Hand-over after my visit to a builder of small dispensing and pressing cells.

They need a ball screw linear stage, motor included, that carries a tool along one straight axis. They now build each axis from loose parts and lose hours lining it up, so ours must arrive aligned. Other cell builders want the same length. Plan for 1,200 a year.

What it must do, with all forces at the middle of the table face:
- 100 mm working stroke
- carry 10 kg lying flat, or 7 kg standing upright
- push 450 N at 100 mm/s, and 680 N at low speed
- hold position within 0.1 mm anywhere in the stroke, also while pushing 450 N
- last 500 km of travel at 450 N
- survive an overrun at either end at 450 N with nothing bent

What it must fit:
- at most 300 mm long, 65 wide and 80 high, without the leads
- at most 2.2 kg, because some stages will ride on another axis
- their machine bed: M4 screws from below, in two rows 30 mm apart, 150 mm between screws in a row
- their tool plates: four M4 screws on a 30 mm square
- their switch flag: two M4 screws, 18 mm apart vertically, on the side of the moving table. They supply the switches and want to clamp them anywhere along the stage.
- their cabinets: 24 V DC drivers for two-phase stepper motors, up to 3 A a phase

It works indoors in dry air with light dust. There are no chips and no coolant.

They compare us with buying the loose parts, so the factory cost has to stay under 150 euros. That is tight for a stage with this much thrust.

**Design reasoning**

**What 450 N asks of the motor**

Thrust and speed settle the drive. A ball screw at 90% efficiency with 5 mm lead needs 450 × 0.005 / (2π × 0.9) = 0.40 N m, at 1,200 rpm for 100 mm/s. The 680 N push needs 0.60 N m. A 10 mm lead would halve the speed but need 0.80 N m at 600 rpm, more than I expect there from a motor that holds 1.2 N m. A common stepper of 42 mm frame holds about 0.5 N m, which is short even at standstill. So I take a NEMA 23 of 1.2 N m and 2.8 A a phase, and a rolled 16 x 5 screw. One full step is 5/200 = 0.025 mm.

If the table jams, 1.2 N m becomes about 1,360 N. Every joint in the thrust path must hold that.

The motor goes in line. Beside the base it would make the stage some 97 mm wide.

**One rail under the screw**

Size 12 rails on both sides of a 28 mm nut need 28 + 2 × 27 = 82 mm, and the limit is 65. One rail under the nut fits and costs half as much. Its block must then take the tipping moment. The table face is 15 mm above the screw, so 450 N gives 6.75 N m. On a block 32.4 mm long that equals about 6 × 6.75 / 0.0324 = 1,250 N, plus 100 N of payload. A long size 12 block rated 3.72 kN for 50 km then lasts (3,720 / 1,350)³ × 50, or about 1,050 km. A long size 9 block, at about 2.55 kN, comes to some 270 km and fails.

Height adds up from below: rail bed at 12.5 mm, block top at 25.5, 3 mm of carriage floor, then the nut's radius of 14. The screw lies 42.5 mm up. A flanged nut of this size is about 40 mm even across its flats and would stand 5 mm above the table, so I use a plain 28 x 50 cylinder.

**The base**

A stock 20 x 40 profile needs no die, but the rail would lie on top at 20 mm and the screw at 50. The end plates would be screwed on 10 mm up, against 8.5 mm in a section of my own, so their lever grows from 34 to 40 mm and their bending by roughly (40/34)³ = 1.6. I draw my own channel, 41 x 23.5 mm, with the rail sunk between its walls. 1,200 pieces of 198 mm are about 240 m a year, enough to carry a simple die. Milling the channel and five nut slots from solid would cost more on every piece. In steel the same base would add about 97 cm³ × 5.15 g/cm³ = 0.5 kg and break the mass limit, so it is 6063-T6.

The die gives the slots for the bed nuts, the switch nuts and the rail nuts, and the two cores for M5 threads in each end. Only the rail's bed, the ends, the threads and the dowel holes are machined. The bed is 12.2 mm wide for a 12 mm rail, and the rail is pushed against its far shoulder.

**Where the thrust ends**

The screw needs one fixed end. A housing with two thrust bearings, locknut and walls takes about 35 mm, which brings 267 mm to 302, and it is another bored part in a tight budget. Instead the motor is the fixed end. A stock NEMA 23 allows only about 15 N of end load, so I order one with a preloaded pair of 7000A angular contact bearings, specified for 900 N running and 2.7 kN static. At the far end a 608 bearing is pressed on the screw and slides in its plate, so heat can lengthen the screw.

The motor plate is 8 mm of mild steel, blackened, which adds next to nothing in its bores. At 680 N it bends with 680 × 34 = 23 N m at its screws. Counting only the 30 mm of width clear of recesses and dowels, the section is 30 × 8² / 6 = 320 mm³ and the stress 72 MPa. A stall gives 145 MPa, against a yield of about 235. The plate pivots on its lower edge, so each M5 screw sees about 680 × 42 / 8 / 2 = 1.8 kN, and 3.6 kN in a stall. At 5 N m it is preloaded to about 5 kN.

Stiffness is the weak side. In aluminium I estimate that the plate would give 0.08 mm at 450 N toward the motor. Steel is three times as stiff for 0.1 kg more, so it gives about 0.027 mm, and half that the other way. A thicker plate takes shaft from the coupling, which now grips 11 mm. A second row of screws has no room in the slotted walls.

The coupling is a rigid aluminium clamp, because a flexible one would give under thrust. A cross cut makes a separate jaw for each shaft. The screw's nose butts on the motor shaft, so pushing loads bypass the grip. Pulling loads rely on it: I estimate 1,550 N for a dry jaw, but only about 1,050 N for an oily one, which would slip in a stall. So the jaws go on dry, and their grip must be measured before release.

In the carriage the nut sits against a shoulder. An M5 cone-point screw, 0.3 mm off its seat, wedges it there. At 2 N m it presses with about 2,000 N. After friction on the 45 degree flank some 1,500 N holds the nut, only a tenth more than a stall can pull, so it needs a pull test.

**Aligned without adjusting**

Two dowels locate each plate, one in a hole and one in a slot. They are cut in one set-up with that plate's bore. A wall in the carriage's seat squares the nut's bore to the rail. At 1,200 a year the plates and carriage are milled from bar, since casting tools would still leave every bore to machine. The coupling is turned.

Assembly follows from what covers what. Dowels, rail nuts and rail go into the base. The motor goes on its plate. The guide block is screwed to the empty carriage through four top holes that cross the nut's bore, so this must come before the nut. Then follow nut and screw, set screw, end bearing, degreased coupling and motor. This whole drive runs onto the rail and the motor plate is screwed on. The eight M4 nuts slide in last and the end plate shuts them in. Replacing the guide block means taking the nut out again.

The motor does not travel with the table, so no cable flexes within the stage. Four leads leave under its rear cap in one sleeve, with stripped ends to join to the cabinet's cable. In light dust, wipers on the nut, end seals on the block and a shielded bearing should be enough, and I save a bellows.

**Check against the brief**

- Stroke: met. 100 mm, with 10 mm spare at the motor end and 5 mm at the other.
- Size: met without the brake, at 267 x 56.5 x 70.7 mm against 300 x 65 x 80. That leaves the brake 33 mm of length, to be checked when it is chosen.
- Mass: met without the brake, at about 2.0 kg. That leaves the brake 0.2 kg, to be checked likewise.
- Payload: met lying flat, where the 10 kg is in the guide sum. Missed upright: lifting 7 kg takes only about 0.06 N m, but nothing holds the load when the current fails.
- 450 N at 100 mm/s and 680 N at low speed: to be tested. The motor should give 0.4 N m at 1,200 rpm on 24 V, which leaves no reserve for the drag of seals and bearings. The maker's curve at 24 V must show more, or the winding must change.
- 0.1 mm: to be tested. A C7 screw may be 0.05 mm out and an aluminium plate would add 0.08, so pushing away from the motor at 450 N would miss with at least 0.13 mm. So the screw is C5, good to 0.023 mm, the plate is steel, and the nut's balls are picked to leave no play: 0.023 + 0.08 / 3 makes about 0.05 mm away from the motor. Pulling toward the motor gives about 0.04, and payload alone about 0.03. Whether the guide's tilt, the screw's growth of 0.002 mm a kelvin and the give of plate screws, bearings and motor stay within the other 0.05 mm is to be tested.
- 500 km: met for the guide by the sum above, and for the screw at (9,200 / 450)³ × 5 km, or over 40,000 km. Both sums need grease, and how it is renewed is still to be laid down. The motor's bearings are to be tested.
- Overrun: met for a steady 450 N; missed for the blow of a hit at full speed. The end plate sees 450 × 34 = 15.3 N m on about 117 mm³, or 130 MPa, against a yield of about 240 for its 6061-T6. In the blow, rotor and screw bring about 0.3 J, which needs 0.7 mm of give below the 830 N that bends the plate, so rubber buffers must be added. At the motor end the coupling lands on the nut's plastic wiper at about 6 MPa, which may scuff it. A full stall into the end plate would give 395 MPa and bend it, so it must grow to about 10 mm, which takes 3 mm from the brake. Until then the switches matter.
- Bed, tool plate, flag and switches: met, with M4 nuts in two slots 30 mm apart below, set 150 mm apart, and in one along the side, and M4 threads in the carriage, four on a 30 mm square and two 18 mm apart.
- Supply: met for the motor, at 24 V and 2.8 A a phase. The brake adds two leads, and their 24 V must fail together with the driver's; whether the cabinets can do that is to be checked.
- Arrives aligned: to be tested. I expect the walls and dowels to put the screw within about 0.05 mm of the rail's line.
- Dry air: met, with anodised aluminium, a blackened plate and grease on the bare steel. Light dust: to be tested, since the screw and rail lie open beyond the wipers and seals.
- 150 euros: not costed. One rail, a rolled screw, no separate thrust housing and no cover serve it. The special motor with its brake, the steel plate and the C5 screw work against it. Quotes must settle it before release.

The model has no brake yet. Upright and without current, the load can run the screw back and sink onto a hand under the tool. Before release the motor must get a brake that closes when the current fails, within the 300 mm and 2.2 kg. It has to hold less than the 0.06 N m that lifting takes, so a small one should do. Its make, the longer motor shaft that it sits on, its cover and the way of its two leads are still to be worked out.

design.py (build123d, millimetres) builds the pieces and their assembly, and ends with product, the parts list, where each made piece names the folder of its shop programs. Its other words: bodies: what moves as one, the first standing still; joins: how the copies of a body hold; joints: a tree, each at 0 in the pose drawn; couples: gears, screws, belts and cables; cables: drawn only; order: each copy with the way it comes from, and how far; show: about six seconds of the product at work; carries: the load of its use; yearly: how many are made in a year; spec: the ratings, loads, sizes and flows of such a product; drives: what moves each axis; tools: tool points with their payload; unit: two parts of one bought reducer or screw. Part 1 of 2:

FILE: design.py
"""Open ball screw linear stage: 1605 screw, 100 mm stroke, NEMA 23 stepper, one size 12 rail."""
import math

from build123d import *


# ---- Layout: x runs from the motor plate's inner face to the end plate
AXIS_Z = 42.5
STROKE = 100
HOME_X = 63  # middle of the carriage at the start of its stroke
CARRIAGE_X = 78
EDGE = 0.3  # broken edges and mouths of holes
LEAD_IN = 0.5  # mouths of seats and ends of shafts
PITCH = {1.6: 0.35, 3: 0.5, 4: 0.7, 5: 0.8, 28: 1}  # ISO 261
CLEAR = {3: 3.4, 5: 5.5}  # ISO 273
REAM_STOCK, REAM_RUN_OUT = 0.2, 0.8  # a reamed hole is drilled so much smaller and deeper

# ---- Base: a channel extrusion
BASE_L, BASE_W, BASE_H = 198, 41, 23.5
BASE_R, DIE_R = 0.8, 0.4
CHANNEL_W, FLOOR_Z = 28.5, 13.5
SEAT_W, SEAT_Z = 12.2, 12.5  # milled bed; its far shoulder is the rail's datum
SIDE_SLOT_Z = 17.7
M4_SLOT = (4.3, 1.5, 7.4, 2.6)  # opening, lip, width and depth of the room for DIN 562 M4 nuts
RAIL_SLOT = (5.1, 2.8, 8.4, 4.5)  # the same for the rail's nuts: a size 5 slot once the bed is milled
FOOT_SLOT_PITCH = 30  # underside slots, spaced like the table's holes
CORE_PITCH, CORE_Z, CORE_M, CORE_THREAD_L = 18.5, 8.5, 5, 14

# ---- Plates
MOTOR_PLATE_W, MOTOR_PLATE_H, MOTOR_PLATE_T, MOTOR_PLATE_R = 56.5, 70.5, 8, 3.5
END_PLATE_H, END_PLATE_T = 56, 7
PLATE_LIFT = 0.2  # the stage lies on its base
SINK_D, SINK_L, PLATE_SCREW_L = 10, 3, 16  # for ISO 7380 heads
DOWEL_PITCH, DOWEL_D, DOWEL_L, DOWEL_OUT = 34, 3, 10, 4  # ISO 8734, two to each plate
DOWEL_PRESS, DOWEL_PLAY, DOWEL_SLOT_L = 0.02, 0.02, 3.6  # tight in the base; each plate has a hole and a slot
BASE_REAM_L, PLATE_REAM_L = DOWEL_L - DOWEL_OUT + 1, DOWEL_OUT + 0.5

# ---- Guide: miniature rail 12 with a long block
RAIL_L, RAIL_W, RAIL_H, RAIL_X = 190, 12, 8, 99.5
RAIL_PITCH, RAIL_HOLES, RAIL_M, RAIL_SCREW_L = 25, 8, 3, 8
RAIL_HOLE_D, RAIL_SINK_D, RAIL_SINK_L = 3.5, 6, 4.5
BLOCK_L, BLOCK_W, BLOCK_TOP, BLOCK_GAP = 32.4, 27, 13, 3
BLOCK_PITCH, BLOCK_M, BLOCK_THREAD_L = 20, 3, 3.5
BLOCK_CAP_T, BLOCK_SEAL_T, BLOCK_CAP_INSET, BLOCK_PLAY = 5, 1.5, 0.4, 0.5
SEAL_LIP_T, SEAL_SQUEEZE = 0.5, 0.15
CAP_SCREW_PITCH, CAP_SCREW_Z, CAP_SCREW_D, CAP_SCREW_L, CAP_SCREW_HEAD = 14, 10.3, 1.6, 8, (3, 1)
TRACK_Y, TRACK_Z, TRACK_R, TURN_R, GUIDE_BALL_D, ROW_BALLS = 6.35, 5.7, 1.22, 2.4, 2.38, 14

# ---- Carriage
CARRIAGE_L, CARRIAGE_W, CARRIAGE_H = 60, 42, 32.5
POCKET_L, POCKET_W, POCKET_H, POCKET_R = 52, 27.2, 0.5, 3.5  # seat on the guide block
POCKET_Y = (BLOCK_W - POCKET_W) / 2  # its far wall bears on the block's ground side and squares the bore to the rail
RIM_L, RIM_W, RIM_H, RIM_R = 56, 33, 1, 5.5  # raises the seat's walls
CARRIAGE_Z = SEAT_Z + BLOCK_TOP - POCKET_H
BORE_Z = AXIS_Z - CARRIAGE_Z
BORE_D, BORE_L, SHOULDER_D = 28, 54, 22
TABLE_PITCH, TABLE_M, TABLE_THREAD_L, TABLE_DRILL_L = 30, 4, 6.5, 8
ACCESS_D, ACCESS_FLOOR = 6.5, 2.5
FLAG_PITCH, FLAG_M, FLAG_THREAD_L, FLAG_DRILL_L = 18, 4, 5.5, 7
LOCK_X, LOCK_M, LOCK_L = -21.5, 5, 8
LOCK_TIP_D, LOCK_DEPTH = 1.25, 1.5  # ISO 4027 cone point of 90 degrees, and how far it enters the nut

# ---- Coupling: a rigid slit clamp
COUPLING_X, COUPLING_D, COUPLING_L, COUPLING_ANGLE = 2, 20, 25, 15
SHAFT_D, SHAFT_PLAY = 8, 0.02
SLIT_W, CROSS_CUT_W = 1, 0.5  # lengthwise slit
CLAMP_PITCH, CLAMP_OFFSET, CLAMP_M, CLAMP_SCREW_L = 13, 6.7, 3, 12
CLAMP_SEAT, CLAMP_SINK_D = 4, 6

# ---- Ball screw 16 x 5 with a cylindrical nut
SCREW_X = COUPLING_X + COUPLING_L
SCREW_D, LEAD, THREAD_L = 16, 5, 170
BALL_D, BALL_PATH_R, GROOVE_R = 3.175, 8.2, 1.66
SEAM_R, SEAM_DEPTH = 0.8, 0.1  # left along the crest by the rolling dies
THREAD_CHAMFER = 1.2
LAND_D, DRIVE_END_L, NOSE_D = 11, 12, 6  # the nose butts on the motor's shaft
NUT_L, NUT_PLAY, NUT_BORE_D = 50, 0.02, 17
CONE_OFFSET, CONE_DEPTH = 0.3, 2  # the set screw's seat lies off its axis, so that it wedges the nut onto the shoulder
GRIP_SLOT_W, GRIP_SLOT_L = 3, 1.5  # a fork in these slots pushes the nut home and turns its seat to the set screw
NUT_X = CARRIAGE_X - CARRIAGE_L / 2 + BORE_L - NUT_L
CIRCUITS, CIRCUIT_BALLS = 4, 16
RETURN_Z, RETURN_ANGLE = 18.5, 135  # the first return, under a top hole
RETURN_L, RETURN_W, RETURN_SKEW, RETURN_WALL = 13.5, 6, -24, 1
CROSSING = ((9.75, 0), (9.3, 1.6))  # radius and axial shift of the balls that cross the crest
WIPER_D, WIPER_L, WIPER_SCREW_D = 22, 3, 2

# ---- Bearings: bore, outside, width, ball, number of balls
BEARING_608 = (8, 22, 7, 3.97, 7)  # ISO 15, the floating end
JOURNAL_D, BEARING_D, BEARING_W = BEARING_608[:3]
JOURNAL_PRESS = 0.005  # k5 under the inner ring; the outer ring slides in its H7 seat
BEARING_7000 = (10, 26, 8, 4.76, 9)  # ISO 15, the motor's angular contact pair
MOTOR_JOURNAL_D, MOTOR_BEARING_D, MOTOR_BEARING_W = BEARING_7000[:3]
THRUST_SHOULDER = 0.9  # the loaded side of each of their raceways stands so much higher
RING_SHARE, SHIELD_T, RACE_PLAY = 0.24, 0.3, 0.02

# ---- Stepper motor, NEMA 23
MOTOR_W, MOTOR_L, MOTOR_R = 56.4, 54, 4
BOLT_PITCH, BOLT_HOLE_D, BOLT_M, BOLT_L = 47.14, 5.1, 4, 16
PILOT_D, PILOT_L, PILOT_PLAY = 38.1, 1.6, 0.03  # in an H7 register
FLANGE_T, FRONT_CAP_L, REAR_CAP_L = 4.8, 10.6, 11
STACK_L = MOTOR_L - FRONT_CAP_L - REAR_CAP_L
STACK_Z = -FRONT_CAP_L - STACK_L / 2
LAMINATIONS, STACK_SEAM = 65, 0.03
FLUTE_AT, FLUTE_R, FLUTE_EDGE_R = 19, 4.5, 1.6
REAR_HOLE_D, REAR_EDGE_R = 9, 0.8
TIE_PITCH, TIE_M, TIE_L, TIE_HEAD, TIE_POCKET = (50, 32.6), 3, 45, (5.6, 2.1), (6.6, 2.3)
SHAFT_L, FLAT_L, FLAT_DEPTH, HUB_D = 21, 15, 0.5, 14
ROTOR_D, ROTOR_TEETH, TOOTH_H, MAGNET_D, MAGNET_T, AIR_GAP = 35, 50, 0.8, 32, 3, 0.15
POLES, POLE_TEETH, POLE_W, SHOE_R, SHOE_GAP, YOKE_R = 8, 6, 6, 19.4, 1.8, 25
COIL_R, COIL_H, COIL_BUILD, BOBBIN_T = 21.7, 3.6, 2.6, 0.4
BOSS_D, FRONT_ROOM_L, REAR_ROOM_L, REAR_WALL = 31, 5, 9, 2
BOARD_T, BOARD_PLAY = 1, 0.5
BOARD_Z = STACK_Z - STACK_L / 2 - BOBBIN_T - COIL_BUILD - BOARD_T
PRELOAD_M, PRELOAD_Z, PRELOAD_L, PRELOAD_SLOT = 28, -2, 3.5, (2.5, 1)  # threaded ring in the pilot
ABUTMENT_D = 22  # ring and rear cap bear on the outer rings only
GROMMET_W, GROMMET_T, GROMMET_H = 10, 3.6, 4
WIRE_D, WIRE_PITCH, CONDUCTOR_D, STRIPPED_L, SLEEVE_D = 1.6, 2, 0.9, 7, 5.5
GROMMET_Z = BOARD_Z - WIRE_D / 2

# ---- Fasteners
SOCKET_HEAD = {3: (5.5, 2.5), 4: (7, 3)}  # ISO 4762: head, key
KNURL_TEETH, KNURL_DEPTH = 24, 0.1  # heads of the motor screws
BUTTON_HEAD = {3: (5.7, 1.65, 2), 5: (9.5, 2.75, 3)}  # ISO 7380: head, height, key
BUTTON_M, BUTTON_L = 3, 5  # carriage to guide block
WASHER_D, WASHER_BORE, WASHER_T = 7, 4.1, 1.2  # DIN 7980
SLOT_NUT_M, SLOT_NUT_W, SLOT_NUT_T, SIDE_NUTS = 4, 7, 2.2, 4  # DIN 562
FOOT_NUT_PITCH = 150  # two nuts in each underside slot bolt the stage down
RAIL_NUT_L, RAIL_NUT_W, RAIL_NUT_T, RAIL_NUT_BEVEL, RAIL_NUT_END = 11.5, 8, 3.7, 1.3, 4  # T-slot nut for slot 5
RAIL_NUT_NECK, RAIL_NUT_RIB, RAIL_NUT_BALL_D, RAIL_NUT_BALL_X = 4.8, 0.8, 2, 5.9

LOW = (Align.CENTER, Align.CENTER, Align.MIN)
HIGH = (Align.CENTER, Align.CENTER, Align.MAX)
UPRIGHT = (Align.CENTER, Align.MIN)
BACK = Rot(0, 180, 0)


def square(pitch):
    return [(a * pitch / 2, b * pitch / 2) for a, b in ((-1, -1), (1, -1), (1, 1), (-1, 1))]


CORES = [(side * CORE_PITCH / 2, CORE_Z) for side in (-1, 1)]
DOWELS = [(side * DOWEL_PITCH / 2, CORE_Z) for side in (-1, 1)]
RAIL_SCREWS_X = [RAIL_X + (k - (RAIL_HOLES - 1) / 2) * RAIL_PITCH for k in range(RAIL_HOLES)]
FLAG_HOLES_Z = [(CARRIAGE_H + side * FLAG_PITCH) / 2 for side in (-1, 1)]
CLAMPS_Z = [(COUPLING_L + side * CLAMP_PITCH) / 2 for side in (-1, 1)]
TIES = [(a * TIE_PITCH[0], b * TIE_PITCH[1]) for a, b in square(1)]
WIRES_ACROSS = [(k - 1.5) * WIRE_PITCH for k in range(4)]
RETURNS = [Pos(0, 0, RETURN_Z + k * LEAD * (1 + 1 / CIRCUITS)) * Rot(0, 0, RETURN_ANGLE + k * 360 / CIRCUITS) for k in range(CIRCUITS)]
WIPER_SCREWS = [Pos(BORE_D / 2, 0, z) * Rot(0, 90, 0) for z in (WIPER_L / 2, NUT_L - WIPER_L / 2)]


# ---- Features that several pieces share

def bore(d, depth, mouth=EDGE):
    """A flat-bottomed hole down from z = 0 with a chamfered mouth."""
    with BuildPart() as hole:
        Cylinder(d / 2, depth, align=HIGH)
        Cone(d / 2, d / 2 + mouth, mouth, align=HIGH)
    return hole.part


def tapped(m, thread_l, drill_l):
    """A blind tapped hole down from z = 0."""
    with BuildPart() as hole:
        add(bore(m, thread_l))
        Cylinder((m - PITCH[m]) / 2, drill_l, align=HIGH)
    return hole.part


def reamed(d, depth):
    """A blind dowel hole down from z = 0."""
    with BuildPart() as hole:
        add(bore(d, depth))
        Cylinder((DOWEL_D - REAM_STOCK) / 2, depth + REAM_RUN_OUT, align=HIGH)
    return hole.part


def t_slot(opening, lip, width, depth):
    """The section of a nut slot that opens at y = 0 and lies toward +y."""
    with BuildSketch() as slot:
        Rectangle(opening, lip, align=UPRIGHT)
        with Locations((0, lip)):
            Rectangle(width, depth, align=UPRIGHT)
    return slot.sketch


def annulus(outside, inside, z=0):
    with BuildSketch(Plane.XY.offset(z)) as ring:
        Circle(outside / 2)
        Circle(inside / 2, mode=Mode.SUBTRACT)
    return ring.sketch


def helical_turn(path_r, section_r):
    """One right-handed turn of a round groove, from +x at z = 0."""
    with BuildPart() as turn:
        with BuildLine():
            Helix(LEAD, LEAD, path_r)
        with BuildSketch(Plane.XZ):
            with Locations((path_r, 0)):
                Circle(section_r)
        sweep(is_frenet=True)
    return turn.part


# ---- Made pieces

def base_section():
    with BuildSketch(Plane.YZ) as section:
        RectangleRounded(BASE_W, BASE_H, BASE_R, align=UPRIGHT)
        rounded = section.vertices()
        with Locations((0, FLOOR_Z)):
            Rectangle(CHANNEL_W, BASE_H, align=UPRIGHT, mode=Mode.SUBTRACT)
        with Locations(*[Pos(side * BASE_W / 2, SIDE_SLOT_Z) * Rot(0, 0, side * 90) for side in (-1, 1)]):
            add(t_slot(*M4_SLOT), mode=Mode.SUBTRACT)
        with GridLocations(FOOT_SLOT_PITCH, 1, 2, 1):
            add(t_slot(*M4_SLOT), mode=Mode.SUBTRACT)
        with Locations(Pos(0, FLOOR_Z) * Rot(0, 0, 180)):
            add(t_slot(*RAIL_SLOT), mode=Mode.SUBTRACT)
        fillet([v for v in section.vertices() if all(v.distance_to(r) > DIE_R for r in rounded)], DIE_R)
        with Locations(*CORES):
            Circle((CORE_M - PITCH[CORE_M]) / 2, mode=Mode.SUBTRACT)
    return section.sketch


def make_base():
    with BuildPart() as base:
        extrude(base_section(), amount=BASE_L)
        with Locations((BASE_L / 2, (RAIL_W - SEAT_W) / 2, SEAT_Z)):
            Box(BASE_L, SEAT_W, FLOOR_Z - SEAT_Z, align=LOW, mode=Mode.SUBTRACT)
        for x, way in ((0, -90), (BASE_L, 90)):
            with Locations(*[Pos(x, y, z) * Rot(0, way, 0) for y, z in CORES]):
                add(bore(CORE_M, CORE_THREAD_L), mode=Mode.SUBTRACT)
            with Locations(*[Pos(x, y, z) * Rot(0, way, 0) for y, z in DOWELS]):
                add(reamed(DOWEL_D - DOWEL_PRESS, BASE_REAM_L), mode=Mode.SUBTRACT)
    return base.part


def plate_outline(width, top, corner_r):
    with BuildSketch() as outline:
        with Locations((0, PLATE_LIFT)):
            RectangleRounded(width, top - PLATE_LIFT, corner_r, align=UPRIGHT)
    return outline.sketch


def plate_fixings(thickness):
    """Dowel slot, dowel hole and screw holes of a plate whose inner face lies on z = 0, with the metal below it."""
    width = DOWEL_D + DOWEL_PLAY
    with BuildPart() as holes:
        for grow, depth, taper in ((0, PLATE_REAM_L, 0), (2 * EDGE, EDGE, 45)):
            with BuildSketch():
                with Locations(DOWELS[1]):
                    SlotOverall(DOWEL_SLOT_L + grow, width + grow)
            extrude(amount=-depth, taper=taper)
        with Locations(DOWELS[1]):
            Cylinder((DOWEL_D - REAM_STOCK) / 2, PLATE_REAM_L + REAM_RUN_OUT, align=HIGH)
        with Locations(DOWELS[0]):
            add(reamed(width, PLATE_REAM_L))
        with Locations(*CORES):
            add(bore(CLEAR[CORE_M], thickness))
        with Locations(*[Pos(x, y, -thickness) * Rot(180, 0, 0) for x, y in CORES]):
            add(bore(SINK_D, SINK_L))
    return holes.part


def make_motor_plate():
    outer_face = Pos(0, AXIS_Z, -MOTOR_PLATE_T) * Rot(180, 0, 0)
    with BuildPart() as plate:
        extrude(plate_outline(MOTOR_PLATE_W, MOTOR_PLATE_H, MOTOR_PLATE_R), amount=-MOTOR_PLATE_T)
        chamfer(plate.edges().filter_by(Plane.XY), EDGE)
        add(plate_fixings(MOTOR_PLATE_T), mode=Mode.SUBTRACT)
        with Locations(Pos(0, AXIS_Z), outer_face):
            add(bore(PILOT_D, MOTOR_PLATE_T / 2), mode=Mode.SUBTRACT)  # register for the NEMA 23 pilot
            with Locations(*square(BOLT_PITCH)):  # NEMA 23 bolt square, tapped through
                add(bore(BOLT_M, MOTOR_PLATE_T / 2), mode=Mode.SUBTRACT)
    return plate.part


def make_end_plate():
    with BuildPart() as plate:
        extrude(plate_outline(BASE_W, END_PLATE_H, LEAD_IN), amount=-END_PLATE_T)
        chamfer(plate.edges().filter_by(Plane.XY), EDGE)
        add(plate_fixings(END_PLATE_T), mode=Mode.SUBTRACT)
        with Locations(Pos(0, AXIS_Z), Pos(0, AXIS_Z, -END_PLATE_T) * BACK):
            add(bore(BEARING_D, END_PLATE_T / 2), mode=Mode.SUBTRACT)  # seat for the 608 bearing
    return plate.part


def make_carriage():
    with BuildPart() as carriage:
        with BuildSketch():
            RectangleRounded(CARRIAGE_L, CARRIAGE_W, LEAD_IN)
        extrude(amount=CARRIAGE_H)
        chamfer(carriage.edges().filter_by(Plane.XY), EDGE)
        with BuildSketch():
            RectangleRounded(RIM_L, RIM_W, RIM_R)
        extrude(amount=-RIM_H)
        with BuildSketch(Plane.XY.offset(-RIM_H)):
            with Locations((0, POCKET_Y)):
                RectangleRounded(POCKET_L, POCKET_W, POCKET_R)
        extrude(amount=RIM_H + POCKET_H, mode=Mode.SUBTRACT)
        chamfer(carriage.faces().sort_by(Axis.Z)[0].inner_wires()[0].edges(), EDGE)
        with Locations(Pos(-CARRIAGE_L / 2, 0, BORE_Z) * Rot(0, -90, 0)):
            add(bore(BORE_D, BORE_L), mode=Mode.SUBTRACT)
            Hole(SHOULDER_D / 2)
        with Locations((0, 0, CARRIAGE_H)):
            with Locations(*square(TABLE_PITCH)):
                add(tapped(TABLE_M, TABLE_THREAD_L, TABLE_DRILL_L), mode=Mode.SUBTRACT)
            with Locations(*square(BLOCK_PITCH)):  # the guide block's screws lie below the nut
                add(bore(ACCESS_D, CARRIAGE_H - ACCESS_FLOOR), mode=Mode.SUBTRACT)
                Hole(CLEAR[BLOCK_M] / 2)
        with Locations(Plane.XZ.offset(CARRIAGE_W / 2)):
            with Locations(*[(0, z) for z in FLAG_HOLES_Z]):
                add(tapped(FLAG_M, FLAG_THREAD_L, FLAG_DRILL_L), mode=Mode.SUBTRACT)
            with Locations((LOCK_X, BORE_Z)):
                add(bore(LOCK_M, CARRIAGE_W / 2), mode=Mode.SUBTRACT)
    return carriage.part


def make_coupling():
    with BuildPart() as coupling:
        extrude(annulus(COUPLING_D, SHAFT_D), amount=COUPLING_L)
        chamfer(coupling.edges().filter_by(GeomType.CIRCLE), LEAD_IN)
        Box(COUPLING_D, SLIT_W, COUPLING_L, align=(Align.MIN, Align.CENTER, Align.MIN), mode=Mode.SUBTRACT)
        with Locations((0, 0, COUPLING_L / 2)):  # the cross cut gives each shaft a jaw of its own
            Box(2 * COUPLING_D, COUPLING_D, CROSS_CUT_W, align=(Align.CENTER, Align.MAX, Align.CENTER), mode=Mode.SUBTRACT)
        with Locations(*[Pos(CLAMP_OFFSET, -CLAMP_SEAT, z) * Rot(90, 0, 0) for z in CLAMPS_Z]):
            Cylinder(CLAMP_SINK_D / 2, COUPLING_D, align=LOW, mode=Mode.SUBTRACT)
            Cylinder(CLEAR[CLAMP_M] / 2, CLAMP_SEAT, align=HIGH, mode=Mode.SUBTRACT)
            Cylinder(CLAMP_M / 2, COUPLING_D, align=HIGH, mode=Mode.SUBTRACT)
    return coupling.part


# ---- Ball screw and nut, bought as a matched set. Thrust goes from the carriage by its shoulder or the set screw's cone
# to the nut, by the balls to the screw, and by its nose or the coupling's jaws to the motor's bearings and the motor plate.

def make_ball_screw():
    """z = 0 at the shoulder that meets the coupling."""
    turns = range(-1, THREAD_L // LEAD + 1)
    bearing_z = BASE_L - SCREW_X
    with BuildPart() as screw:
        Cylinder(SCREW_D / 2, THREAD_L, align=LOW)
        chamfer(screw.edges().group_by(Axis.Z)[-1], THREAD_CHAMFER)
        Cylinder(LAND_D / 2, bearing_z, align=LOW)
        Cylinder((SHAFT_D - SHAFT_PLAY) / 2, DRIVE_END_L, align=HIGH)
        Cylinder((JOURNAL_D + JOURNAL_PRESS) / 2, bearing_z + BEARING_W, align=LOW)
        ends = screw.edges().filter_by(GeomType.CIRCLE).sort_by(Axis.Z)
        chamfer([ends[0], ends[-1]], LEAD_IN)
        Cylinder(NOSE_D / 2, SCREW_X + MOTOR_PLATE_T - SHAFT_L, align=HIGH)
        with Locations(*[(0, 0, k * LEAD) for k in turns]):
            add(helical_turn(BALL_PATH_R, GROOVE_R), mode=Mode.SUBTRACT)
        with Locations(*[(0, 0, (k + 0.5) * LEAD) for k in turns]):
            add(helical_turn(SCREW_D / 2 + SEAM_R - SEAM_DEPTH, SEAM_R), mode=Mode.SUBTRACT)
    return screw.part


def return_outline(inset=0):
    """The oblong of a ball return, seen along +x."""
    with BuildSketch(Plane.YZ) as outline:
        SlotOverall(RETURN_L - 2 * inset, RETURN_W - 2 * inset, rotation=RETURN_SKEW)
    return outline.sketch


def make_ball_nut():
    first = -math.ceil(RETURN_Z / LEAD)
    seat_r = LOCK_TIP_D / 2 + LOCK_DEPTH + CONE_OFFSET
    with BuildPart() as nut:
        Cylinder((BORE_D - NUT_PLAY) / 2, NUT_L, align=LOW)
        chamfer(nut.edges().filter_by(GeomType.CIRCLE), LEAD_IN)
        Hole(NUT_BORE_D / 2)
        with Locations((0, 0, 0), (0, 0, NUT_L - WIPER_L)):
            Cylinder(WIPER_D / 2, WIPER_L, align=LOW, mode=Mode.SUBTRACT)
        with Locations(*[RETURNS[0] * Pos(0, 0, (first + k + 0.5) * LEAD) for k in range(NUT_L // LEAD + 1)]):
            add(helical_turn(BALL_PATH_R, GROOVE_R), mode=Mode.SUBTRACT)
        for place in RETURNS:
            extrude(place * return_outline(), amount=BORE_D, mode=Mode.SUBTRACT)
        with Locations(Pos(-BORE_D / 2, 0, CARRIAGE_X + LOCK_X - CONE_OFFSET - NUT_X) * Rot(0, -90, 0)):  # seat for the ISO 4027 point
            Cone(seat_r - CONE_DEPTH, seat_r, CONE_DEPTH, align=HIGH, mode=Mode.SUBTRACT)
        Box(GRIP_SLOT_W, BORE_D, GRIP_SLOT_L, align=LOW, mode=Mode.SUBTRACT)
        with Locations(*WIPER_SCREWS):
            Cylinder(WIPER_SCREW_D / 2, (BORE_D - NUT_BORE_D) / 2, align=HIGH, mode=Mode.SUBTRACT)
    return nut.part


def make_ball_return():
    with BuildPart() as insert:
        extrude(return_outline(), amount=BORE_D)
        extrude(annulus(BORE_D - EDGE, 2 * (BALL_PATH_R + GROOVE_R)), amount=RETURN_L, both=True, mode=Mode.INTERSECT)
        extrude(return_outline(RETURN_WALL), amount=CROSSING[0][0] + GROOVE_R, mode=Mode.SUBTRACT)
    return insert.part


def make_nut_balls():
    """One closed circuit, with its return on +x."""
    with BuildPart() as balls:
        for k in range(CIRCUIT_BALLS):
            radius, z = BALL_PATH_R, LEAD * (k / CIRCUIT_BALLS - 0.5)
            from_crest = min(k, CIRCUIT_BALLS - k)
            if from_crest < len(CROSSING):
                radius, z = CROSSING[from_crest][0], math.copysign(CROSSING[from_crest][1], z)
            with Locations(Rot(0, 0, k * 360 / CIRCUIT_BALLS) * Pos(radius, 0, z)):
                Sphere(BALL_D / 2)
    return balls.part


def make_nut_wiper():
    with BuildPart() as wiper:  # the lip that follows the groove is left off
        extrude(annulus(WIPER_D, SCREW_D + EDGE), amount=WIPER_L)
    return wiper.part


def make_wiper_screw():
    with BuildPart() as screw:
        with Locations((0, 0, -EDGE)):
            add(set_screw(WIPER_SCREW_D, (BORE_D - WIPER_D) / 2 - EDGE, WIPER_SCREW_D / 2))
    return screw.part


# ---- Rail and guide block, bought as a set; z = 0 is the rail's underside

def rail_section(less=0):
    with BuildSketch(Plane.YZ) as section:
        Rectangle(RAIL_W - 2 * less, RAIL_H - less, align=UPRIGHT)
        chamfer(section.vertices(), EDGE)
        with Locations((-TRACK_Y, TRACK_Z), (TRACK_Y, TRACK_Z)):
            Circle(TRACK_R + less, mode=Mode.SUBTRACT)
    return section.sketch


def make_rail():
    with BuildPart() as rail:
        Box(RAIL_L, RAIL_W, RAIL_H, align=LOW)
        chamfer(rail.edges().filter_by(Plane.YZ), LEAD_IN)
        extrude(rail_section(), amount=RAIL_L / 2, both=True, mode=Mode.INTERSECT)
        with Locations(*[(x - RAIL_X, 0, RAIL_H) for x in RAIL_SCREWS_X]):
            add(bore(RAIL_SINK_D, RAIL_SINK_L), mode=Mode.SUBTRACT)
            Hole(RAIL_HOLE_D / 2)
    return rail.part


def saddle(inset, play):
    """The section of the block and its caps, astride the rail."""
    with BuildSketch(Plane.YZ) as section:
        with Locations((0, BLOCK_GAP)):
            Rectangle(BLOCK_W - 2 * inset, BLOCK_TOP - BLOCK_GAP - inset, align=UPRIGHT)
        chamfer(section.vertices(), EDGE / 2)
        Rectangle(RAIL_W + 2 * play, RAIL_H + play, align=UPRIGHT, mode=Mode.SUBTRACT)
    return section.sketch


CAP_SCREWS = [Pos(BLOCK_L / 2 + BLOCK_CAP_T + BLOCK_SEAL_T - CAP_SCREW_HEAD[1], side * CAP_SCREW_PITCH / 2, CAP_SCREW_Z) * Rot(0, 90, 0) for side in (-1, 1)]
BOTH_ENDS = [Rot(0, 0, 0), Rot(0, 0, 180)]


def make_guide_block():
    with BuildPart() as block:
        extrude(saddle(0, BLOCK_PLAY), amount=BLOCK_L / 2, both=True)
        with Locations(*[(0, side * y, TRACK_Z) for side in (-1, 1) for y in (TRACK_Y, TRACK_Y + 2 * TURN_R)]):  # raceways and return passages
            Cylinder(TRACK_R, BLOCK_L, rotation=(0, 90, 0), mode=Mode.SUBTRACT)
        with Locations(*[(x, y, BLOCK_TOP) for x, y in square(BLOCK_PITCH)]):
            Hole(BLOCK_M / 2, BLOCK_THREAD_L)
        with Locations(*[end * place for end in BOTH_ENDS for place in CAP_SCREWS]):
            Hole(CAP_SCREW_D / 2, CAP_SCREW_L + 1)
    return block.part


def make_block_cap():
    with BuildPart() as cap:
        extrude(Pos(BLOCK_L / 2, 0, 0) * saddle(BLOCK_CAP_INSET, BLOCK_PLAY), amount=BLOCK_CAP_T)
        with Locations(*[(BLOCK_L / 2, side * (TRACK_Y + TURN_R), TRACK_Z) for side in (-1, 1)]):
            Torus(TURN_R, TRACK_R, mode=Mode.SUBTRACT)
        with Locations(*CAP_SCREWS):
            Hole(CAP_SCREW_D / 2, CAP_SCREW_L)
    return cap.part


def make_block_seal():
    on_cap = Pos(BLOCK_L / 2 + BLOCK_CAP_T, 0, 0)
    with BuildPart() as seal:
        extrude(on_cap * saddle(BLOCK_CAP_INSET, -TRACK_R), amount=BLOCK_SEAL_T)
        extrude(on_cap * rail_section(SEAL_SQUEEZE), amount=BLOCK_SEAL_T, mode=Mode.SUBTRACT)  # the lip presses on the rail
        with Locations(on_cap):
            Box(BLOCK_SEAL_T - SEAL_LIP_T, RAIL_W + 2 * BLOCK_PLAY, RAIL_H + BLOCK_PLAY, align=(Align.MIN, Align.CENTER, Align.MIN), mode=Mode.SUBTRACT)
        with Locations(*CAP_SCREWS):
            Hole(CAP_SCREW_D / 2, CAP_SCREW_L)
            Cylinder(CAP_SCREW_HEAD[0] / 2, CAP_SCREW_HEAD[1], align=LOW, mode=Mode.SUBTRACT)
    return seal.part


def make_block_screw():
    return pan_screw(CAP_SCREW_D, CAP_SCREW_L, *CAP_SCREW_HEAD)


def make_block_balls():
    """One closed circuit: a loaded row, a return row and two turns."""
    with BuildPart() as balls:
        with GridLocations(BLOCK_L / (ROW_BALLS - 1), 2 * TURN_R, ROW_BALLS, 2):
            Sphere(GUIDE_BALL_D / 2)
        with Locations(*[end * Pos(BLOCK_L / 2, 0, 0) for end in BOTH_ENDS]):
            with PolarLocations(TURN_R, 2, start_angle=-30, angular_range=120):
                Sphere(GUIDE_BALL_D / 2)
    return balls.part


# ---- Shielded ball bearings, standing on z = 0

def bearing_inner(inside, outside, width, ball, count, shoulder=0):
    land = RING_SHARE * (outside - inside)
    with BuildPart() as ring:
        extrude(annulus(inside + land, inside), amount=width)
        if shoulder:
            extrude(annulus(inside + land + 2 * shoulder, inside), amount=width / 2)
        with Locations((0, 0, width / 2)):
            Torus((inside + outside) / 4, ball / 2 + RACE_PLAY, mode=Mode.SUBTRACT)
    return ring.part


def bearing_outer(inside, outside, width, ball, count, shoulder=0):
    """The outer ring with its two shields, and the balls in their cage."""
    land, middle = RING_SHARE * (outside - inside), (inside + outside) / 2
    with BuildPart() as ring:
        Cylinder(outside / 2, width, align=LOW)
        chamfer(ring.edges().filter_by(GeomType.CIRCLE), EDGE)
        Hole((outside - land) / 2)
        if shoulder:
            extrude(annulus(outside - land, outside - land - 2 * shoulder, width / 2), amount=width / 2 - 2 * SHIELD_T)
        for z in (SHIELD_T, width - 2 * SHIELD_T):
            extrude(annulus(outside - land, inside + land + 2 * (shoulder + SHIELD_T), z), amount=SHIELD_T)
        for z in (0, width - SHIELD_T):  # the seam round each shield's rolled rim
            extrude(annulus(outside - land + 4 * SHIELD_T, outside - land + 2 * SHIELD_T, z), amount=SHIELD_T, mode=Mode.SUBTRACT)
        for z in (SHIELD_T / 2, width - SHIELD_T):  # the bead pressed into each shield
            extrude(annulus(outside - land - 4 * SHIELD_T, middle, z), amount=SHIELD_T / 2)
        with Locations((0, 0, width / 2)):
            with PolarLocations(middle / 2, count, start_angle=90):
                Sphere(ball / 2, rotation=(0, 0, 180))
        extrude(annulus(middle + land / 2, middle - land / 2, width / 2), amount=SHIELD_T, both=True)
    return ring.part


def make_end_bearing_inner():
    return bearing_inner(*BEARING_608)


def make_end_bearing_outer():
    return bearing_outer(*BEARING_608)


def make_motor_bearing_inner():
    return bearing_inner(*BEARING_7000, THRUST_SHOULDER)


def make_motor_bearing_outer():
    return bearing_outer(*BEARING_7000, THRUST_SHOULDER)


# ---- Stepper motor, bought whole; z = 0 is the flange's face and the leads leave at -y
# It is the screw's fixed end. In place of the ordinary wave washer and bearings, which allow 15 N of end load, it is ordered
# in the build for screw drives: a threaded ring preloads two angular contact bearings face to face

FRONT_BEARING_Z = PRELOAD_Z - MOTOR_BEARING_W  # the two shoulders of the shaft's hub
REAR_BEARING_Z = REAR_WALL + MOTOR_BEARING_W - MOTOR_L
MOTOR_BEARINGS = [Pos(0, 0, FRONT_BEARING_Z), Pos(0, 0, REAR_BEARING_Z) * BACK]


def motor_outline(z, less=0):
    """The square body, fluted at its corners for the fixing screws."""
    with BuildSketch(Plane.XY.offset(z)) as outline:
        Rectangle(MOTOR_W - 2 * less, 2 * (FLUTE_AT - less))
        Rectangle(2 * (FLUTE_AT - less), MOTOR_W - 2 * less)
        corners = outline.vertices().sort_by_distance((0, 0, 0))
        fillet(corners[4:], FLUTE_EDGE_R - less)
        fillet(outline.vertices().sort_by_distance((0, 0, 0))[:4], FLUTE_R + less)
    return outline.sketch


def make_motor_front_cap():
    with BuildPart() as cap:
        with BuildSketch():
            RectangleRounded(MOTOR_W, MOTOR_W, MOTOR_R)
        extrude(amount=-FLANGE_T)
        fillet(cap.edges().group_by(Axis.Z)[-1], LEAD_IN)
        extrude(motor_outline(-FLANGE_T), amount=FLANGE_T - FRONT_CAP_L)
        Cylinder((PILOT_D - PILOT_PLAY) / 2, PILOT_L, align=LOW)
        chamfer(cap.edges().group_by(Axis.Z)[-1], EDGE)
        Hole(MOTOR_BEARING_D / 2)
        with Locations(*square(BOLT_PITCH)):
            Hole(BOLT_HOLE_D / 2)
        with Locations(*TIES):
            Hole(CLEAR[TIE_M] / 2)
        with BuildSketch():  # pockets of the tie screws, open to the sides
            with GridLocations(MOTOR_W, TIE_PITCH[1], 2, 2):
                SlotCenterToCenter(MOTOR_W - TIE_PITCH[0], TIE_POCKET[0])
        extrude(amount=-TIE_POCKET[1], mode=Mode.SUBTRACT)
        extrude(annulus(2 * YOKE_R, BOSS_D, -FRONT_CAP_L), amount=FRONT_ROOM_L, mode=Mode.SUBTRACT)
        with Locations((0, 0, PRELOAD_Z - LEAD_IN)):  # the thread runs on past the ring
            Cylinder(PRELOAD_M / 2, FRONT_CAP_L, align=LOW, mode=Mode.SUBTRACT)
    return cap.part


def make_motor_rear_cap():
    with BuildPart() as cap:
        extrude(motor_outline(-MOTOR_L), amount=REAR_CAP_L)
        fillet(cap.edges().group_by(Axis.Z)[0], REAR_EDGE_R)
        extrude(annulus(2 * YOKE_R, BOSS_D, REAR_CAP_L - MOTOR_L), amount=-REAR_ROOM_L, mode=Mode.SUBTRACT)
        with Locations((0, 0, REAR_WALL - MOTOR_L)):
            Cylinder(MOTOR_BEARING_D / 2, REAR_CAP_L, align=LOW, mode=Mode.SUBTRACT)
            Cylinder(ABUTMENT_D / 2, LEAD_IN, align=HIGH, mode=Mode.SUBTRACT)  # clears the inner ring
            Hole(REAR_HOLE_D / 2)
        with Locations(*[(x, y, REAR_CAP_L - MOTOR_L) for x, y in TIES]):
            Hole(TIE_M / 2, REAR_ROOM_L)
        with Locations((0, -MOTOR_W / 2, GROMMET_Z)):
            Box(GROMMET_W, 2 * GROMMET_H, GROMMET_T, mode=Mode.SUBTRACT)
    return cap.part


def make_motor_stator():
    tooth_angle, bore_r = 360 / ROTOR_TEETH, ROTOR_D / 2 + AIR_GAP
    edges = [motor_outline(-FRONT_CAP_L - k * STACK_L / LAMINATIONS / 2, 0 if k % 2 else STACK_SEAM) for k in range(2 * LAMINATIONS + 1)]
    with BuildPart() as stator:  # the laminations are drawn as one stack with their seams
        loft(edges, ruled=True)
        with BuildSketch(Plane.XY.offset(STACK_Z)):
            Circle(YOKE_R)
            Circle(SHOE_R, mode=Mode.SUBTRACT)
            with PolarLocations(YOKE_R, POLES):
                Rectangle(YOKE_R, POLE_W, mode=Mode.SUBTRACT)
            with PolarLocations(SHOE_R, POLES, start_angle=180 / POLES):
                Rectangle(POLE_W, SHOE_GAP)
            Circle(bore_r)
            for k in range(1, POLE_TEETH):
                with PolarLocations(bore_r, POLES, start_angle=(k - POLE_TEETH / 2) * tooth_angle):
                    Rectangle(2 * TOOTH_H, math.pi * bore_r / ROTOR_TEETH)
            with Locations(*TIES):
                Circle(CLEAR[TIE_M] / 2)
        extrude(amount=STACK_L / 2, both=True, mode=Mode.SUBTRACT)
    return stator.part


def round_pole(inner, outer):
    """A band round a stator pole that points along +x, between two distances from it."""
    with BuildSketch(Plane.YZ) as band:
        RectangleRounded(POLE_W + 2 * outer, STACK_L + 2 * outer, outer)
        Rectangle(POLE_W + 2 * inner, STACK_L + 2 * inner, mode=Mode.SUBTRACT)
    return band.sketch


def make_motor_coil():
    with BuildPart() as coil:
        extrude(round_pole(BOBBIN_T, BOBBIN_T + COIL_BUILD), amount=COIL_H / 2, both=True)
    return coil.part


def make_motor_bobbin():
    with BuildPart() as bobbin:
        extrude(round_pole(0, BOBBIN_T + COIL_BUILD), amount=COIL_H / 2 + BOBBIN_T, both=True)
        extrude(round_pole(BOBBIN_T, 2 * COIL_BUILD), amount=COIL_H / 2, both=True, mode=Mode.SUBTRACT)
    return bobbin.part


def make_motor_terminal_ring():
    with BuildPart() as ring:
        extrude(annulus(2 * (YOKE_R - BOARD_PLAY), BOSS_D + 2 * BOARD_PLAY, BOARD_Z), amount=BOARD_T)
    return ring.part


def make_motor_grommet():
    with BuildPart() as grommet:
        with BuildSketch(Plane.XZ.offset(YOKE_R)):
            with Locations((0, GROMMET_Z)):
                Rectangle(GROMMET_W, GROMMET_T)
            with Locations(*[(x, GROMMET_Z) for x in WIRES_ACROSS]):
                Circle(WIRE_D / 2, mode=Mode.SUBTRACT)
        extrude(amount=GROMMET_H)
    return grommet.part


def make_motor_shaft():
    with BuildPart() as shaft:
        Cylinder((SHAFT_D - SHAFT_PLAY) / 2, SHAFT_L, align=LOW)
        Cylinder(MOTOR_JOURNAL_D / 2, MOTOR_L - REAR_WALL, align=HIGH)
        ends = shaft.edges().filter_by(GeomType.CIRCLE).sort_by(Axis.Z)
        chamfer([ends[0], ends[-1]], LEAD_IN)
        with Locations((0, 0, REAR_BEARING_Z)):
            Cylinder(HUB_D / 2, FRONT_BEARING_Z - REAR_BEARING_Z, align=LOW)
        with Locations((FLAT_DEPTH - SHAFT_D, 0, SHAFT_L)):
            Box(SHAFT_D, SHAFT_D, FLAT_L, align=HIGH, mode=Mode.SUBTRACT)
    return shaft.part


def make_motor_rotor():
    """One of the two toothed cups, with z = 0 in the middle of the magnet."""
    with BuildPart() as cup:
        with BuildSketch(Plane.XY.offset(MAGNET_T / 2)):
            Circle(ROTOR_D / 2)
            Circle(HUB_D / 2, mode=Mode.SUBTRACT)
            with PolarLocations(ROTOR_D / 2, ROTOR_TEETH):
                Rectangle(2 * TOOTH_H, math.pi * ROTOR_D / ROTOR_TEETH / 2, mode=Mode.SUBTRACT)
        extrude(amount=(STACK_L - MAGNET_T) / 2 - LEAD_IN)
    return cup.part


def make_motor_magnet():
    with BuildPart() as magnet:
        extrude(annulus(MAGNET_D, HUB_D), amount=MAGNET_T / 2, both=True)
    return magnet.part


def make_motor_preload_ring():
    with BuildPart() as ring:
        extrude(annulus(PRELOAD_M, ABUTMENT_D), amount=PRELOAD_L)
        with Locations((0, 0, PRELOAD_L)):
            Box(PRELOAD_SLOT[0], PILOT_D, PRELOAD_SLOT[1], align=HIGH, mode=Mode.SUBTRACT)
    return ring.part


def make_motor_tie_screw():
    return pan_screw(TIE_M, TIE_L, *TIE_HEAD)


# ---- Fasteners: a screw's origin is under its head, and its shank points to -z

def socket_screw(m, length):
    head, key = SOCKET_HEAD[m]
    with BuildPart() as screw:
        Cylinder(head / 2, m, align=LOW)
        chamfer(screw.edges().group_by(Axis.Z)[-1], 0.1 * m)
        Cylinder(m / 2, length, align=HIGH)
        chamfer(screw.edges().group_by(Axis.Z)[0], 0.12 * m)
        with BuildSketch(Plane.XY.offset(m)):
            RegularPolygon(key / 2, 6, major_radius=False)
        extrude(amount=-0.55 * m, mode=Mode.SUBTRACT)
    return screw.part


def set_screw(m, length, tip_d):
    with BuildPart() as screw:
        Cylinder(m / 2, length, align=HIGH)
        chamfer(screw.edges().group_by(Axis.Z)[-1], 0.1 * m)
        chamfer(screw.edges().group_by(Axis.Z)[0], (m - tip_d) / 2)
        with BuildSketch():
            RegularPolygon(m / 4, 6, major_radius=False)
        extrude(amount=-m / 2, mode=Mode.SUBTRACT)
    return screw.part


def pan_screw(m, length, head, height):
    with BuildPart() as screw:
        Cylinder(head / 2, height, align=LOW)
        fillet(screw.edges().group_by(Axis.Z)[-1], 0.6 * height)
        Cylinder(m / 2, length, align=HIGH)
        for plane in (Plane.XZ, Plane.YZ):  # cross recess
            with BuildSketch(plane):
                Polygon((0, 0), (0.6 * m, height), (-0.6 * m, height), align=None)
            extrude(amount=m / 8, both=True, mode=Mode.SUBTRACT)
    return screw.part


def button_screw(m, length):
    head, height, key = BUTTON_HEAD[m]
    rim, crown = (head / 2, 0.15 * height), (0.6 * key, height)
    with BuildPart() as screw:
        with BuildSketch(Plane.XZ):
            with BuildLine():
                Polyline(crown, (0, height), (0, 0), (head / 2, 0), rim)
                RadiusArc(crown, rim, 0.6 * head)
            make_face()
        revolve(axis=Axis.Z)
        Cylinder(m / 2, length, align=HIGH)
        chamfer(screw.edges().group_by(Axis.Z)[0], 0.12 * m)
        with BuildSketch(Plane.XY.offset(height)):
            RegularPolygon(key / 2, 6, major_radius=False)
        extrude(amount=-0.6 * height, mode=Mode.SUBTRACT)
    return screw.part


def make_motor_screw():
    with BuildPart() as screw:
        add(socket_screw(BOLT_M, BOLT_L))
        with BuildSketch(Plane.XY.offset(LEAD_IN)):
            with PolarLocations(SOCKET_HEAD[BOLT_M][0] / 2 + KNURL_DEPTH, KNURL_TEETH, start_angle=180 / KNURL_TEETH):
                RegularPolygon(2 * KNURL_DEPTH, 4)
        extrude(amount=BOLT_M, mode=Mode.SUBTRACT)
    return screw.part


def make_plate_screw():
    return button_screw(CORE_M, PLATE_SCREW_L)


def make_rail_screw():
    return socket_screw(RAIL_M, RAIL_SCREW_L)


def make_button_screw():
    return button_screw(BUTTON_M, BUTTON_L)


def make_clamp_screw():
    return socket_screw(CLAMP_M, CLAMP_SCREW_L)


def make_set_screw():
    return set_screw(LOCK_M, LOCK_L, LOCK_TIP_D)


def make_rail_nut():
    """Its shoulders bear on the slot's lips at z = 0."""
    with BuildPart() as nut:
        with BuildSketch(Plane.YZ.offset(-RAIL_NUT_END)) as section:
            Rectangle(RAIL_NUT_W, RAIL_NUT_T, align=(Align.CENTER, Align.MAX))
            chamfer(section.vertices().group_by(Axis.Y)[0], RAIL_NUT_BEVEL)
            Rectangle(RAIL_NUT_NECK, RAIL_NUT_RIB, align=UPRIGHT)
        extrude(amount=RAIL_NUT_L)
        with Locations((RAIL_NUT_BALL_X, 0, RAIL_NUT_BALL_D / 2 - RAIL_SLOT[3])):  # the sprung ball presses on the slot's floor
            Sphere(RAIL_NUT_BALL_D / 2)
        Hole(RAIL_M / 2)
    return nut.part


def make_slot_nut():
    with BuildPart() as nut:
        Box(SLOT_NUT_W, SLOT_NUT_W, SLOT_NUT_T, align=HIGH)
        chamfer(nut.edges().group_by(Axis.Z)[-1], EDGE)
        add(bore(SLOT_NUT_M, SLOT_NUT_T), mode=Mode.SUBTRACT)
    return nut.part


def make_spring_washer():
    with BuildPart() as washer:
        extrude(annulus(WASHER_D, WASHER_BORE), amount=WASHER_T)
        with Locations(Pos(WASHER_D / 2, 0, WASHER_T / 2) * Rot(30, 0, 0)):
            Box(WASHER_D / 2, EDGE, 4 * WASHER_T, mode=Mode.SUBTRACT)
    return washer.part


def make_dowel_pin():
    with BuildPart() as pin:
        Cylinder(DOWEL_D / 2, DOWEL_L, align=LOW)
        chamfer(pin.edges().filter_by(GeomType.CIRCLE), EDGE)
    return pin.part


# ---- Places

def along(x, y=0, z=AXIS_Z):
    """A place whose z points to the end plate and whose y points up."""
    return Pos(x, y, z) * Plane.YZ.location


MOTOR = along(-MOTOR_PLATE_T)
ROTOR = MOTOR * Rot(0, 0, COUPLING_ANGLE)
COUPLING = along(COUPLING_X) * Rot(0, 0, COUPLING_ANGLE)
NUT = along(NUT_X)
SCREW = along(SCREW_X) * Rot(0, 0, RETURN_ANGLE + 180 - 360 * (NUT_X + RETURN_Z - SCREW_X) / LEAD)  # a crest lies under each return
BLOCK = Pos(CARRIAGE_X, 0, SEAT_Z)
CARRIAGE = Pos(CARRIAGE_X, 0, CARRIAGE_Z)
POLE_PLACES = [MOTOR * Rot(0, 0, k * 360 / POLES) * Pos(COIL_R, 0, STACK_Z) for k in range(POLES)]
RAIL_NUT_Z = FLOOR_Z - RAIL_SLOT[1]
SIDE_NUT_Z = SIDE_SLOT_Z - (M4_SLOT[2] - SLOT_NUT_W) / 2
SLOT_NUTS = [*[Pos(BASE_L - (k + 0.5) * SLOT_NUT_W, M4_SLOT[1] - BASE_W / 2, SIDE_NUT_Z) * Rot(90, 0, 0) for k in range(SIDE_NUTS)],
             *[Pos(BASE_L / 2 - a * FOOT_NUT_PITCH, b * FOOT_SLOT_PITCH, M4_SLOT[1]) * BACK for a, b in sorted(square(1))]]

SLEEVE_WAY = [(-49, -3, 5), (-36.5, -26.5, 3), (-26.5, -44.5, 4), (-11.5, -57.5, 3), (10.5, -72, 8), (29, -78.5, 11.5),
              (47.5, -72, 8), (53, -54, 4.5), (42, -39, 3), (21.5, -38.5, 5), (2.5, -52, 10.5), (-0.5, -69, 11),
              (11, -81.5, 8), (29, -79.5, 5), (44.5, -65, 8.5), (55.5, -58, 15.5)]

LEADS = {  # finish: place across and up in the sleeve, way after it
    "#d0202c plastic": ((-1.2, 0), [  # red
        (60, -53, 13.5), (60, -51, 5.5), (52.5, -53, 1), (40, -50.5, 5.5), (35, -44, 10), (29.5, -37, 9),
        (20.5, -34, 3.5), (14, -40.5, 2.5), (7.5, -53, 9), (-2, -62, 16), (-9.5, -65.5, 10), (-5, -66, 1.5),
        (6.5, -67.5, 3), (16.5, -75.5, 5.5), (21, -88.5, 13), (23.5, -97.5, 6.5), (19.5, -102, 2.5), (7, -104, 1)]),
    "#12a085 plastic": ((0, 1.2), [  # green
        (55.5, -50.5, 15.5), (49.5, -47.5, 8), (45.5, -47.5, 5), (41.5, -46, 4.5), (37.5, -41.5, 6.5), (32.5, -33.5, 7.5),
        (24.5, -30.5, 3.5), (17.5, -38.5, 1), (8.5, -55, 9.5), (-1.5, -64, 15), (-9, -67, 10), (-6.5, -70, 2),
        (4, -74.5, 1), (17, -75, 2), (22.5, -86.5, 12.5), (25, -97.5, 5), (21, -103, 3), (8, -107.5, 3)]),
    "#eed618 plastic": ((0, -1.2), [  # yellow
        (56, -49, 10.5), (45.5, -49.5, 5), (42.5, -48.5, 3.5), (37.5, -45, 2.5), (32, -41, 7), (25.5, -36.5, 8),
        (17, -34, 3.5), (12, -42, 1), (7, -63, 13), (0.5, -69, 15.5), (-4, -71.5, 10.5), (-1, -71.5, 3),
        (9.5, -72, 1), (22, -77, 7), (22.5, -88.5, 11), (22, -97, 6.5), (18.5, -105.5, 6), (7.5, -107, 6.5)]),
    "#2850b0 plastic": ((1.2, 0), [  # blue
        (55.5, -48, 12.5), (47, -45.5, 7), (41.5, -45.5, 1.5), (35.5, -44.5, 1.5), (30, -42, 8), (24, -34, 10.5),
        (15.5, -31.5, 4), (9.5, -39, 1), (5, -60, 11), (-1.5, -66.5, 15), (-7, -69, 10), (-4, -68.5, 2),
        (6, -69.5, 1.5), (14.5, -76, 5.5), (19, -86.5, 12), (23, -95.5, 3), (20, -103, 1), (11, -107.5, 1)]),
}


def cable(d, finish, points, start=None):
    points = [Vector(p) for p in points]
    ways = [(points[min(k + 1, len(points) - 1)] - points[max(k - 1, 0)]).normalized() for k in range(len(points))]
    if start:
        ways[0] = ways[1] = Vector(start)
    return {"d": d, "finish": finish, "through": [["frame", list(p), list(way)] for p, way in zip(points, ways)]}


SLEEVE = cable(SLEEVE_D, "black plastic", SLEEVE_WAY)


def lead(finish, across):
    """From the terminal ring through grommet and sleeve to the free end, and its stripped tip."""
    (aside, up), free_way = LEADS[finish]
    points = [(MOTOR * Pos(across, -r, GROMMET_Z)).position for r in (COIL_R, YOKE_R + GROMMET_H)]
    for _, point, way in SLEEVE["through"]:
        points.append(Plane(point, x_dir=Vector(0, 0, 1).cross(Vector(way)), z_dir=way).from_local_coords((aside, up)))
    wire = cable(WIRE_D, finish, points + free_way, start=(0, 0, -1))
    _, end, way = wire["through"][-1]
    return [wire, cable(CONDUCTOR_D, "tin", [end, Vector(end) + Vector(way) * STRIPPED_L])]


CABLES = [SLEEVE, *[part for finish, across in zip(LEADS, WIRES_ACROSS) for part in lead(finish, across)]]

if __name__ == "__main__":
    coil, bobbin, rotor, tie_screw = make_motor_coil(), make_motor_bobbin(), make_motor_rotor(), make_motor_tie_screw()
    motor_outer, motor_inner = make_motor_bearing_outer(), make_motor_bearing_inner()
    ball_return, nut_balls, wiper, wiper_screw = make_ball_return(), make_nut_balls(), make_nut_wiper(), make_wiper_screw()
    block_cap, block_seal, block_screw, block_balls = make_block_cap(), make_block_seal(), make_block_screw(), make_block_balls()
    motor_screw, washer, plate_screw = make_motor_screw(), make_spring_washer(), make_plate_screw()
    rail_screw, rail_nut, slot_nut = make_rail_screw(), make_rail_nut(), make_slot_nut()
    button, clamp_screw, dowel = make_button_screw(), make_clamp_screw(), make_dowel_pin()
    assembly = Compound(children=[
        Location() * make_base(),  # Base-1
        along(0, z=0) * make_motor_plate(),  # Motor plate-1
        along(BASE_L, z=0) * BACK * make_end_plate(),  # End plate-1
        *[along(x, y, z) * dowel for x in (-DOWEL_OUT, BASE_L + DOWEL_OUT - DOWEL_L) for y, z in DOWELS],  # Dowel pin
        *[along(SINK_L - MOTOR_PLATE_T, y, z) * BACK * plate_screw for y, z in CORES],  # Plate screw
        *[along(BASE_L + END_PLATE_T - SINK_L, y, z) * plate_screw for y, z in CORES],  # Plate screw
        *[place * slot_nut for place in SLOT_NUTS],  # Slot nut
        Pos(RAIL_X, 0, SEAT_Z) * make_rail(),  # Rail-1
        *[Pos(x, 0, SEAT_Z + RAIL_H - RAIL_SINK_L) * rail_screw for x in RAIL_SCREWS_X],  # Rail screw
        *[Pos(x, 0, RAIL_NUT_Z) * rail_nut for x in RAIL_SCREWS_X],  # Rail nut
        BLOCK * make_guide_block(),  # Guide block-1
        *[BLOCK * end * block_cap for end in BOTH_ENDS],  # Block cap
        *[BLOCK * end * block_seal for end in BOTH_ENDS],  # Block seal
        *[BLOCK * end * place * block_screw for end in BOTH_ENDS for place in CAP_SCREWS],  # Block screw
        *[BLOCK * Pos(0, side * (TRACK_Y + TURN_R), TRACK_Z) * block_balls for side in (-1, 1)],  # Block balls
        CARRIAGE * make_carriage(),  # Carriage-1
        *[CARRIAGE * Pos(x, y, ACCESS_FLOOR) * button for x, y in square(BLOCK_PITCH)],  # Button screw
        CARRIAGE * Pos(LOCK_X, LOCK_DEPTH - BORE_D / 2 - LOCK_L, BORE_Z) * Rot(90, 0, 0) * make_set_screw(),  # Set screw-1
        SCREW * make_ball_screw(),  # Ball screw-1
        NUT * make_ball_nut(),  # Ball nut-1
        *[NUT * place * ball_return for place in RETURNS],  # Ball return
        *[NUT * place * nut_balls for place in RETURNS],  # Nut balls
        *[NUT * Pos(0, 0, z) * wiper for z in (0, NUT_L - WIPER_L)],  # Nut wiper
        *[NUT * place * wiper_screw for place in WIPER_SCREWS],  # Wiper screw
        along(BASE_L) * make_end_bearing_outer(),  # End bearing outer-1
        along(BASE_L) * make_end_bearing_inner(),  # End bearing inner-1
        COUPLING * make_coupling(),  # Coupling-1
        *[COUPLING * Pos(CLAMP_OFFSET, -CLAMP_SEAT, z) * Rot(90, 0, 0) * clamp_screw for z in CLAMPS_Z],  # Clamp screw
        MOTOR * make_motor_front_cap(),  # Motor front cap-1
        MOTOR * make_motor_stator(),  # Motor stator-1
        MOTOR * make_motor_rear_cap(),  # Motor rear cap-1
        *[place * coil for place in POLE_PLACES],  # Motor coil
        *[place * bobbin for place in POLE_PLACES],  # Motor bobbin
        MOTOR * make_motor_terminal_ring(),  # Motor terminal ring-1
        MOTOR * make_motor_grommet(),  # Motor grommet-1
        *[MOTOR * Pos(x, y, -TIE_POCKET[1]) * tie_screw for x, y in TIES],  # Motor tie screw
        *[MOTOR * place * motor_outer for place in MOTOR_BEARINGS],  # Motor bearing outer
        *[MOTOR * place * motor_inner for place in MOTOR_BEARINGS],  # Motor bearing inner
        MOTOR * Pos(0, 0, PRELOAD_Z) * make_motor_preload_ring(),  # Motor preload ring-1
        ROTOR * make_motor_shaft(),  # Motor shaft-1
        *[ROTOR * Pos(0, 0, STACK_Z) * turn * rotor for turn in (Rot(0, 0, 180 / ROTOR_TEETH), BACK)],  # Motor rotor
        ROTOR * Pos(0, 0, STACK_Z) * make_motor_magnet(),  # Motor magnet-1
        *[MOTOR * Pos(x, y, -FLANGE_T) * BACK * washer for x, y in square(BOLT_PITCH)],  # Spring washer
        *[MOTOR * Pos(x, y, -FLANGE_T - WASHER_T) * BACK * motor_screw for x, y in square(BOLT_PITCH)],  # Motor screw
    ])

# ---- The bought units, piece by piece: copies, material, finish, grams each
STEPPER = "NEMA 23 hybrid stepper motor 56 x 54, D shaft 8, 1.2 N m, 2.8 A a phase, four leads, preloaded 7000A bearing pair, end load 900 N, 2.7 kN static"
STEPPER_PIECES = {
    "Motor front cap": (1, "die-cast aluminium", "aluminium", 52),
    "Motor stator": (1, "laminated steel", "#2b2b2d paint", 330),
    "Motor rear cap": (1, "die-cast aluminium", "aluminium", 42),
    "Motor coil": (8, "enamelled copper wire", "copper", 6),
    "Motor bobbin": (8, "PA6-GF30", "white plastic", 0.4),
    "Motor terminal ring": (1, "FR4", "green plastic", 2.5),
    "Motor grommet": (1, "rubber NBR", "black rubber", 0.2),
    "Motor tie screw": (4, "steel", "zinc steel", 2.8),
    "Motor bearing outer": (2, "bearing steel", "ground steel", 14),
    "Motor bearing inner": (2, "bearing steel", "ground steel", 5),
    "Motor preload ring": (1, "steel", "blackened steel", 6),
    "Motor shaft": (1, "stainless steel 303", "ground steel", 61),
    "Motor rotor": (2, "laminated steel", "grey steel", 85),
    "Motor magnet": (1, "neodymium magnet", "nickel", 15),
}
BALL_SCREW = "ball screw and cylindrical nut 16 x 5, C5, balls picked for no play, thread 170 long, raceways 58 HRC, ends and cone seat machined to order, 9.2 kN"
BALL_SCREW_PIECES = {
    "Ball screw": (1, "bearing steel", "bright steel", 230),
    "Ball nut": (1, "bearing steel", "ground steel", 119),
    "Ball return": (CIRCUITS, "acetal (POM)", "#d9502b plastic", 0.4),
    "Nut balls": (CIRCUITS, "bearing steel", "chrome", 2.1),
    "Nut wiper": (2, "PA6", "black plastic", 0.6),
    "Wiper screw": (2, "steel", "blackened steel", 0.05),
}
GUIDE = "profile rail and carriage miniature 12, long, 190 long, class H, 3.72 kN"
GUIDE_PIECES = {
    "Rail": (1, "bearing steel", "ground steel", 124),
    "Guide block": (1, "bearing steel", "ground steel", 45),
    "Block cap": (2, "acetal (POM)", "green plastic", 1.1),
    "Block seal": (2, "rubber NBR", "black rubber", 0.3),
    "Block screw": (4, "steel", "zinc steel", 0.2),
    "Block balls": (2, "bearing steel", "chrome", 1.8),
}
BEARING = "deep groove ball bearing 608-2Z, 8 x 22 x 7, 3.3 kN"
BEARING_PIECES = {
    "End bearing outer": (1, "bearing steel", "ground steel", 9),
    "End bearing inner": (1, "bearing steel", "ground steel", 3),
}


def copies(name, count, first=1):
    return [f"{name}-{k}" for k in range(first, first + count)]


def unit_copies(parts):
    return [copy for name, (count, *_) in parts.items() for copy in copies(name, count)]


def unit_pieces(bought, parts):
    return {name: {"bought": bought, "material": material, "finish": finish, "grams": grams} for name, (_, material, finish, grams) in parts.items()}


def thread(m, place, z0, z1, male=False):
    start, end = (list((place * Pos(0, 0, z)).position) for z in (z0, z1))
    return {"male": male, "d": m, "pitch": PITCH[m], "from": start, "to": end}


def cap_screw_piece(m, length, standard="ISO4762"):
    return {"bought": f"{standard} M{m}x{length}", "finish": "blackened steel"}


def nut_piece(name, grams, m, z0, z1):
    return {"bought": name, "material": "mild steel", "finish": "zinc steel", "grams": grams, "threads": [thread(m, Pos(), z0, z1)]}


UNITS = unit_pieces(STEPPER, STEPPER_PIECES) | unit_pieces(BALL_SCREW, BALL_SCREW_PIECES) | unit_pieces(GUIDE, GUIDE_PIECES) | unit_pieces(BEARING, BEARING_PIECES)
UNITS["Guide block"]["threads"] = [thread(BLOCK_M, Pos(x, y, BLOCK_TOP), 0, -BLOCK_THREAD_L) for x, y in square(BLOCK_PITCH)]
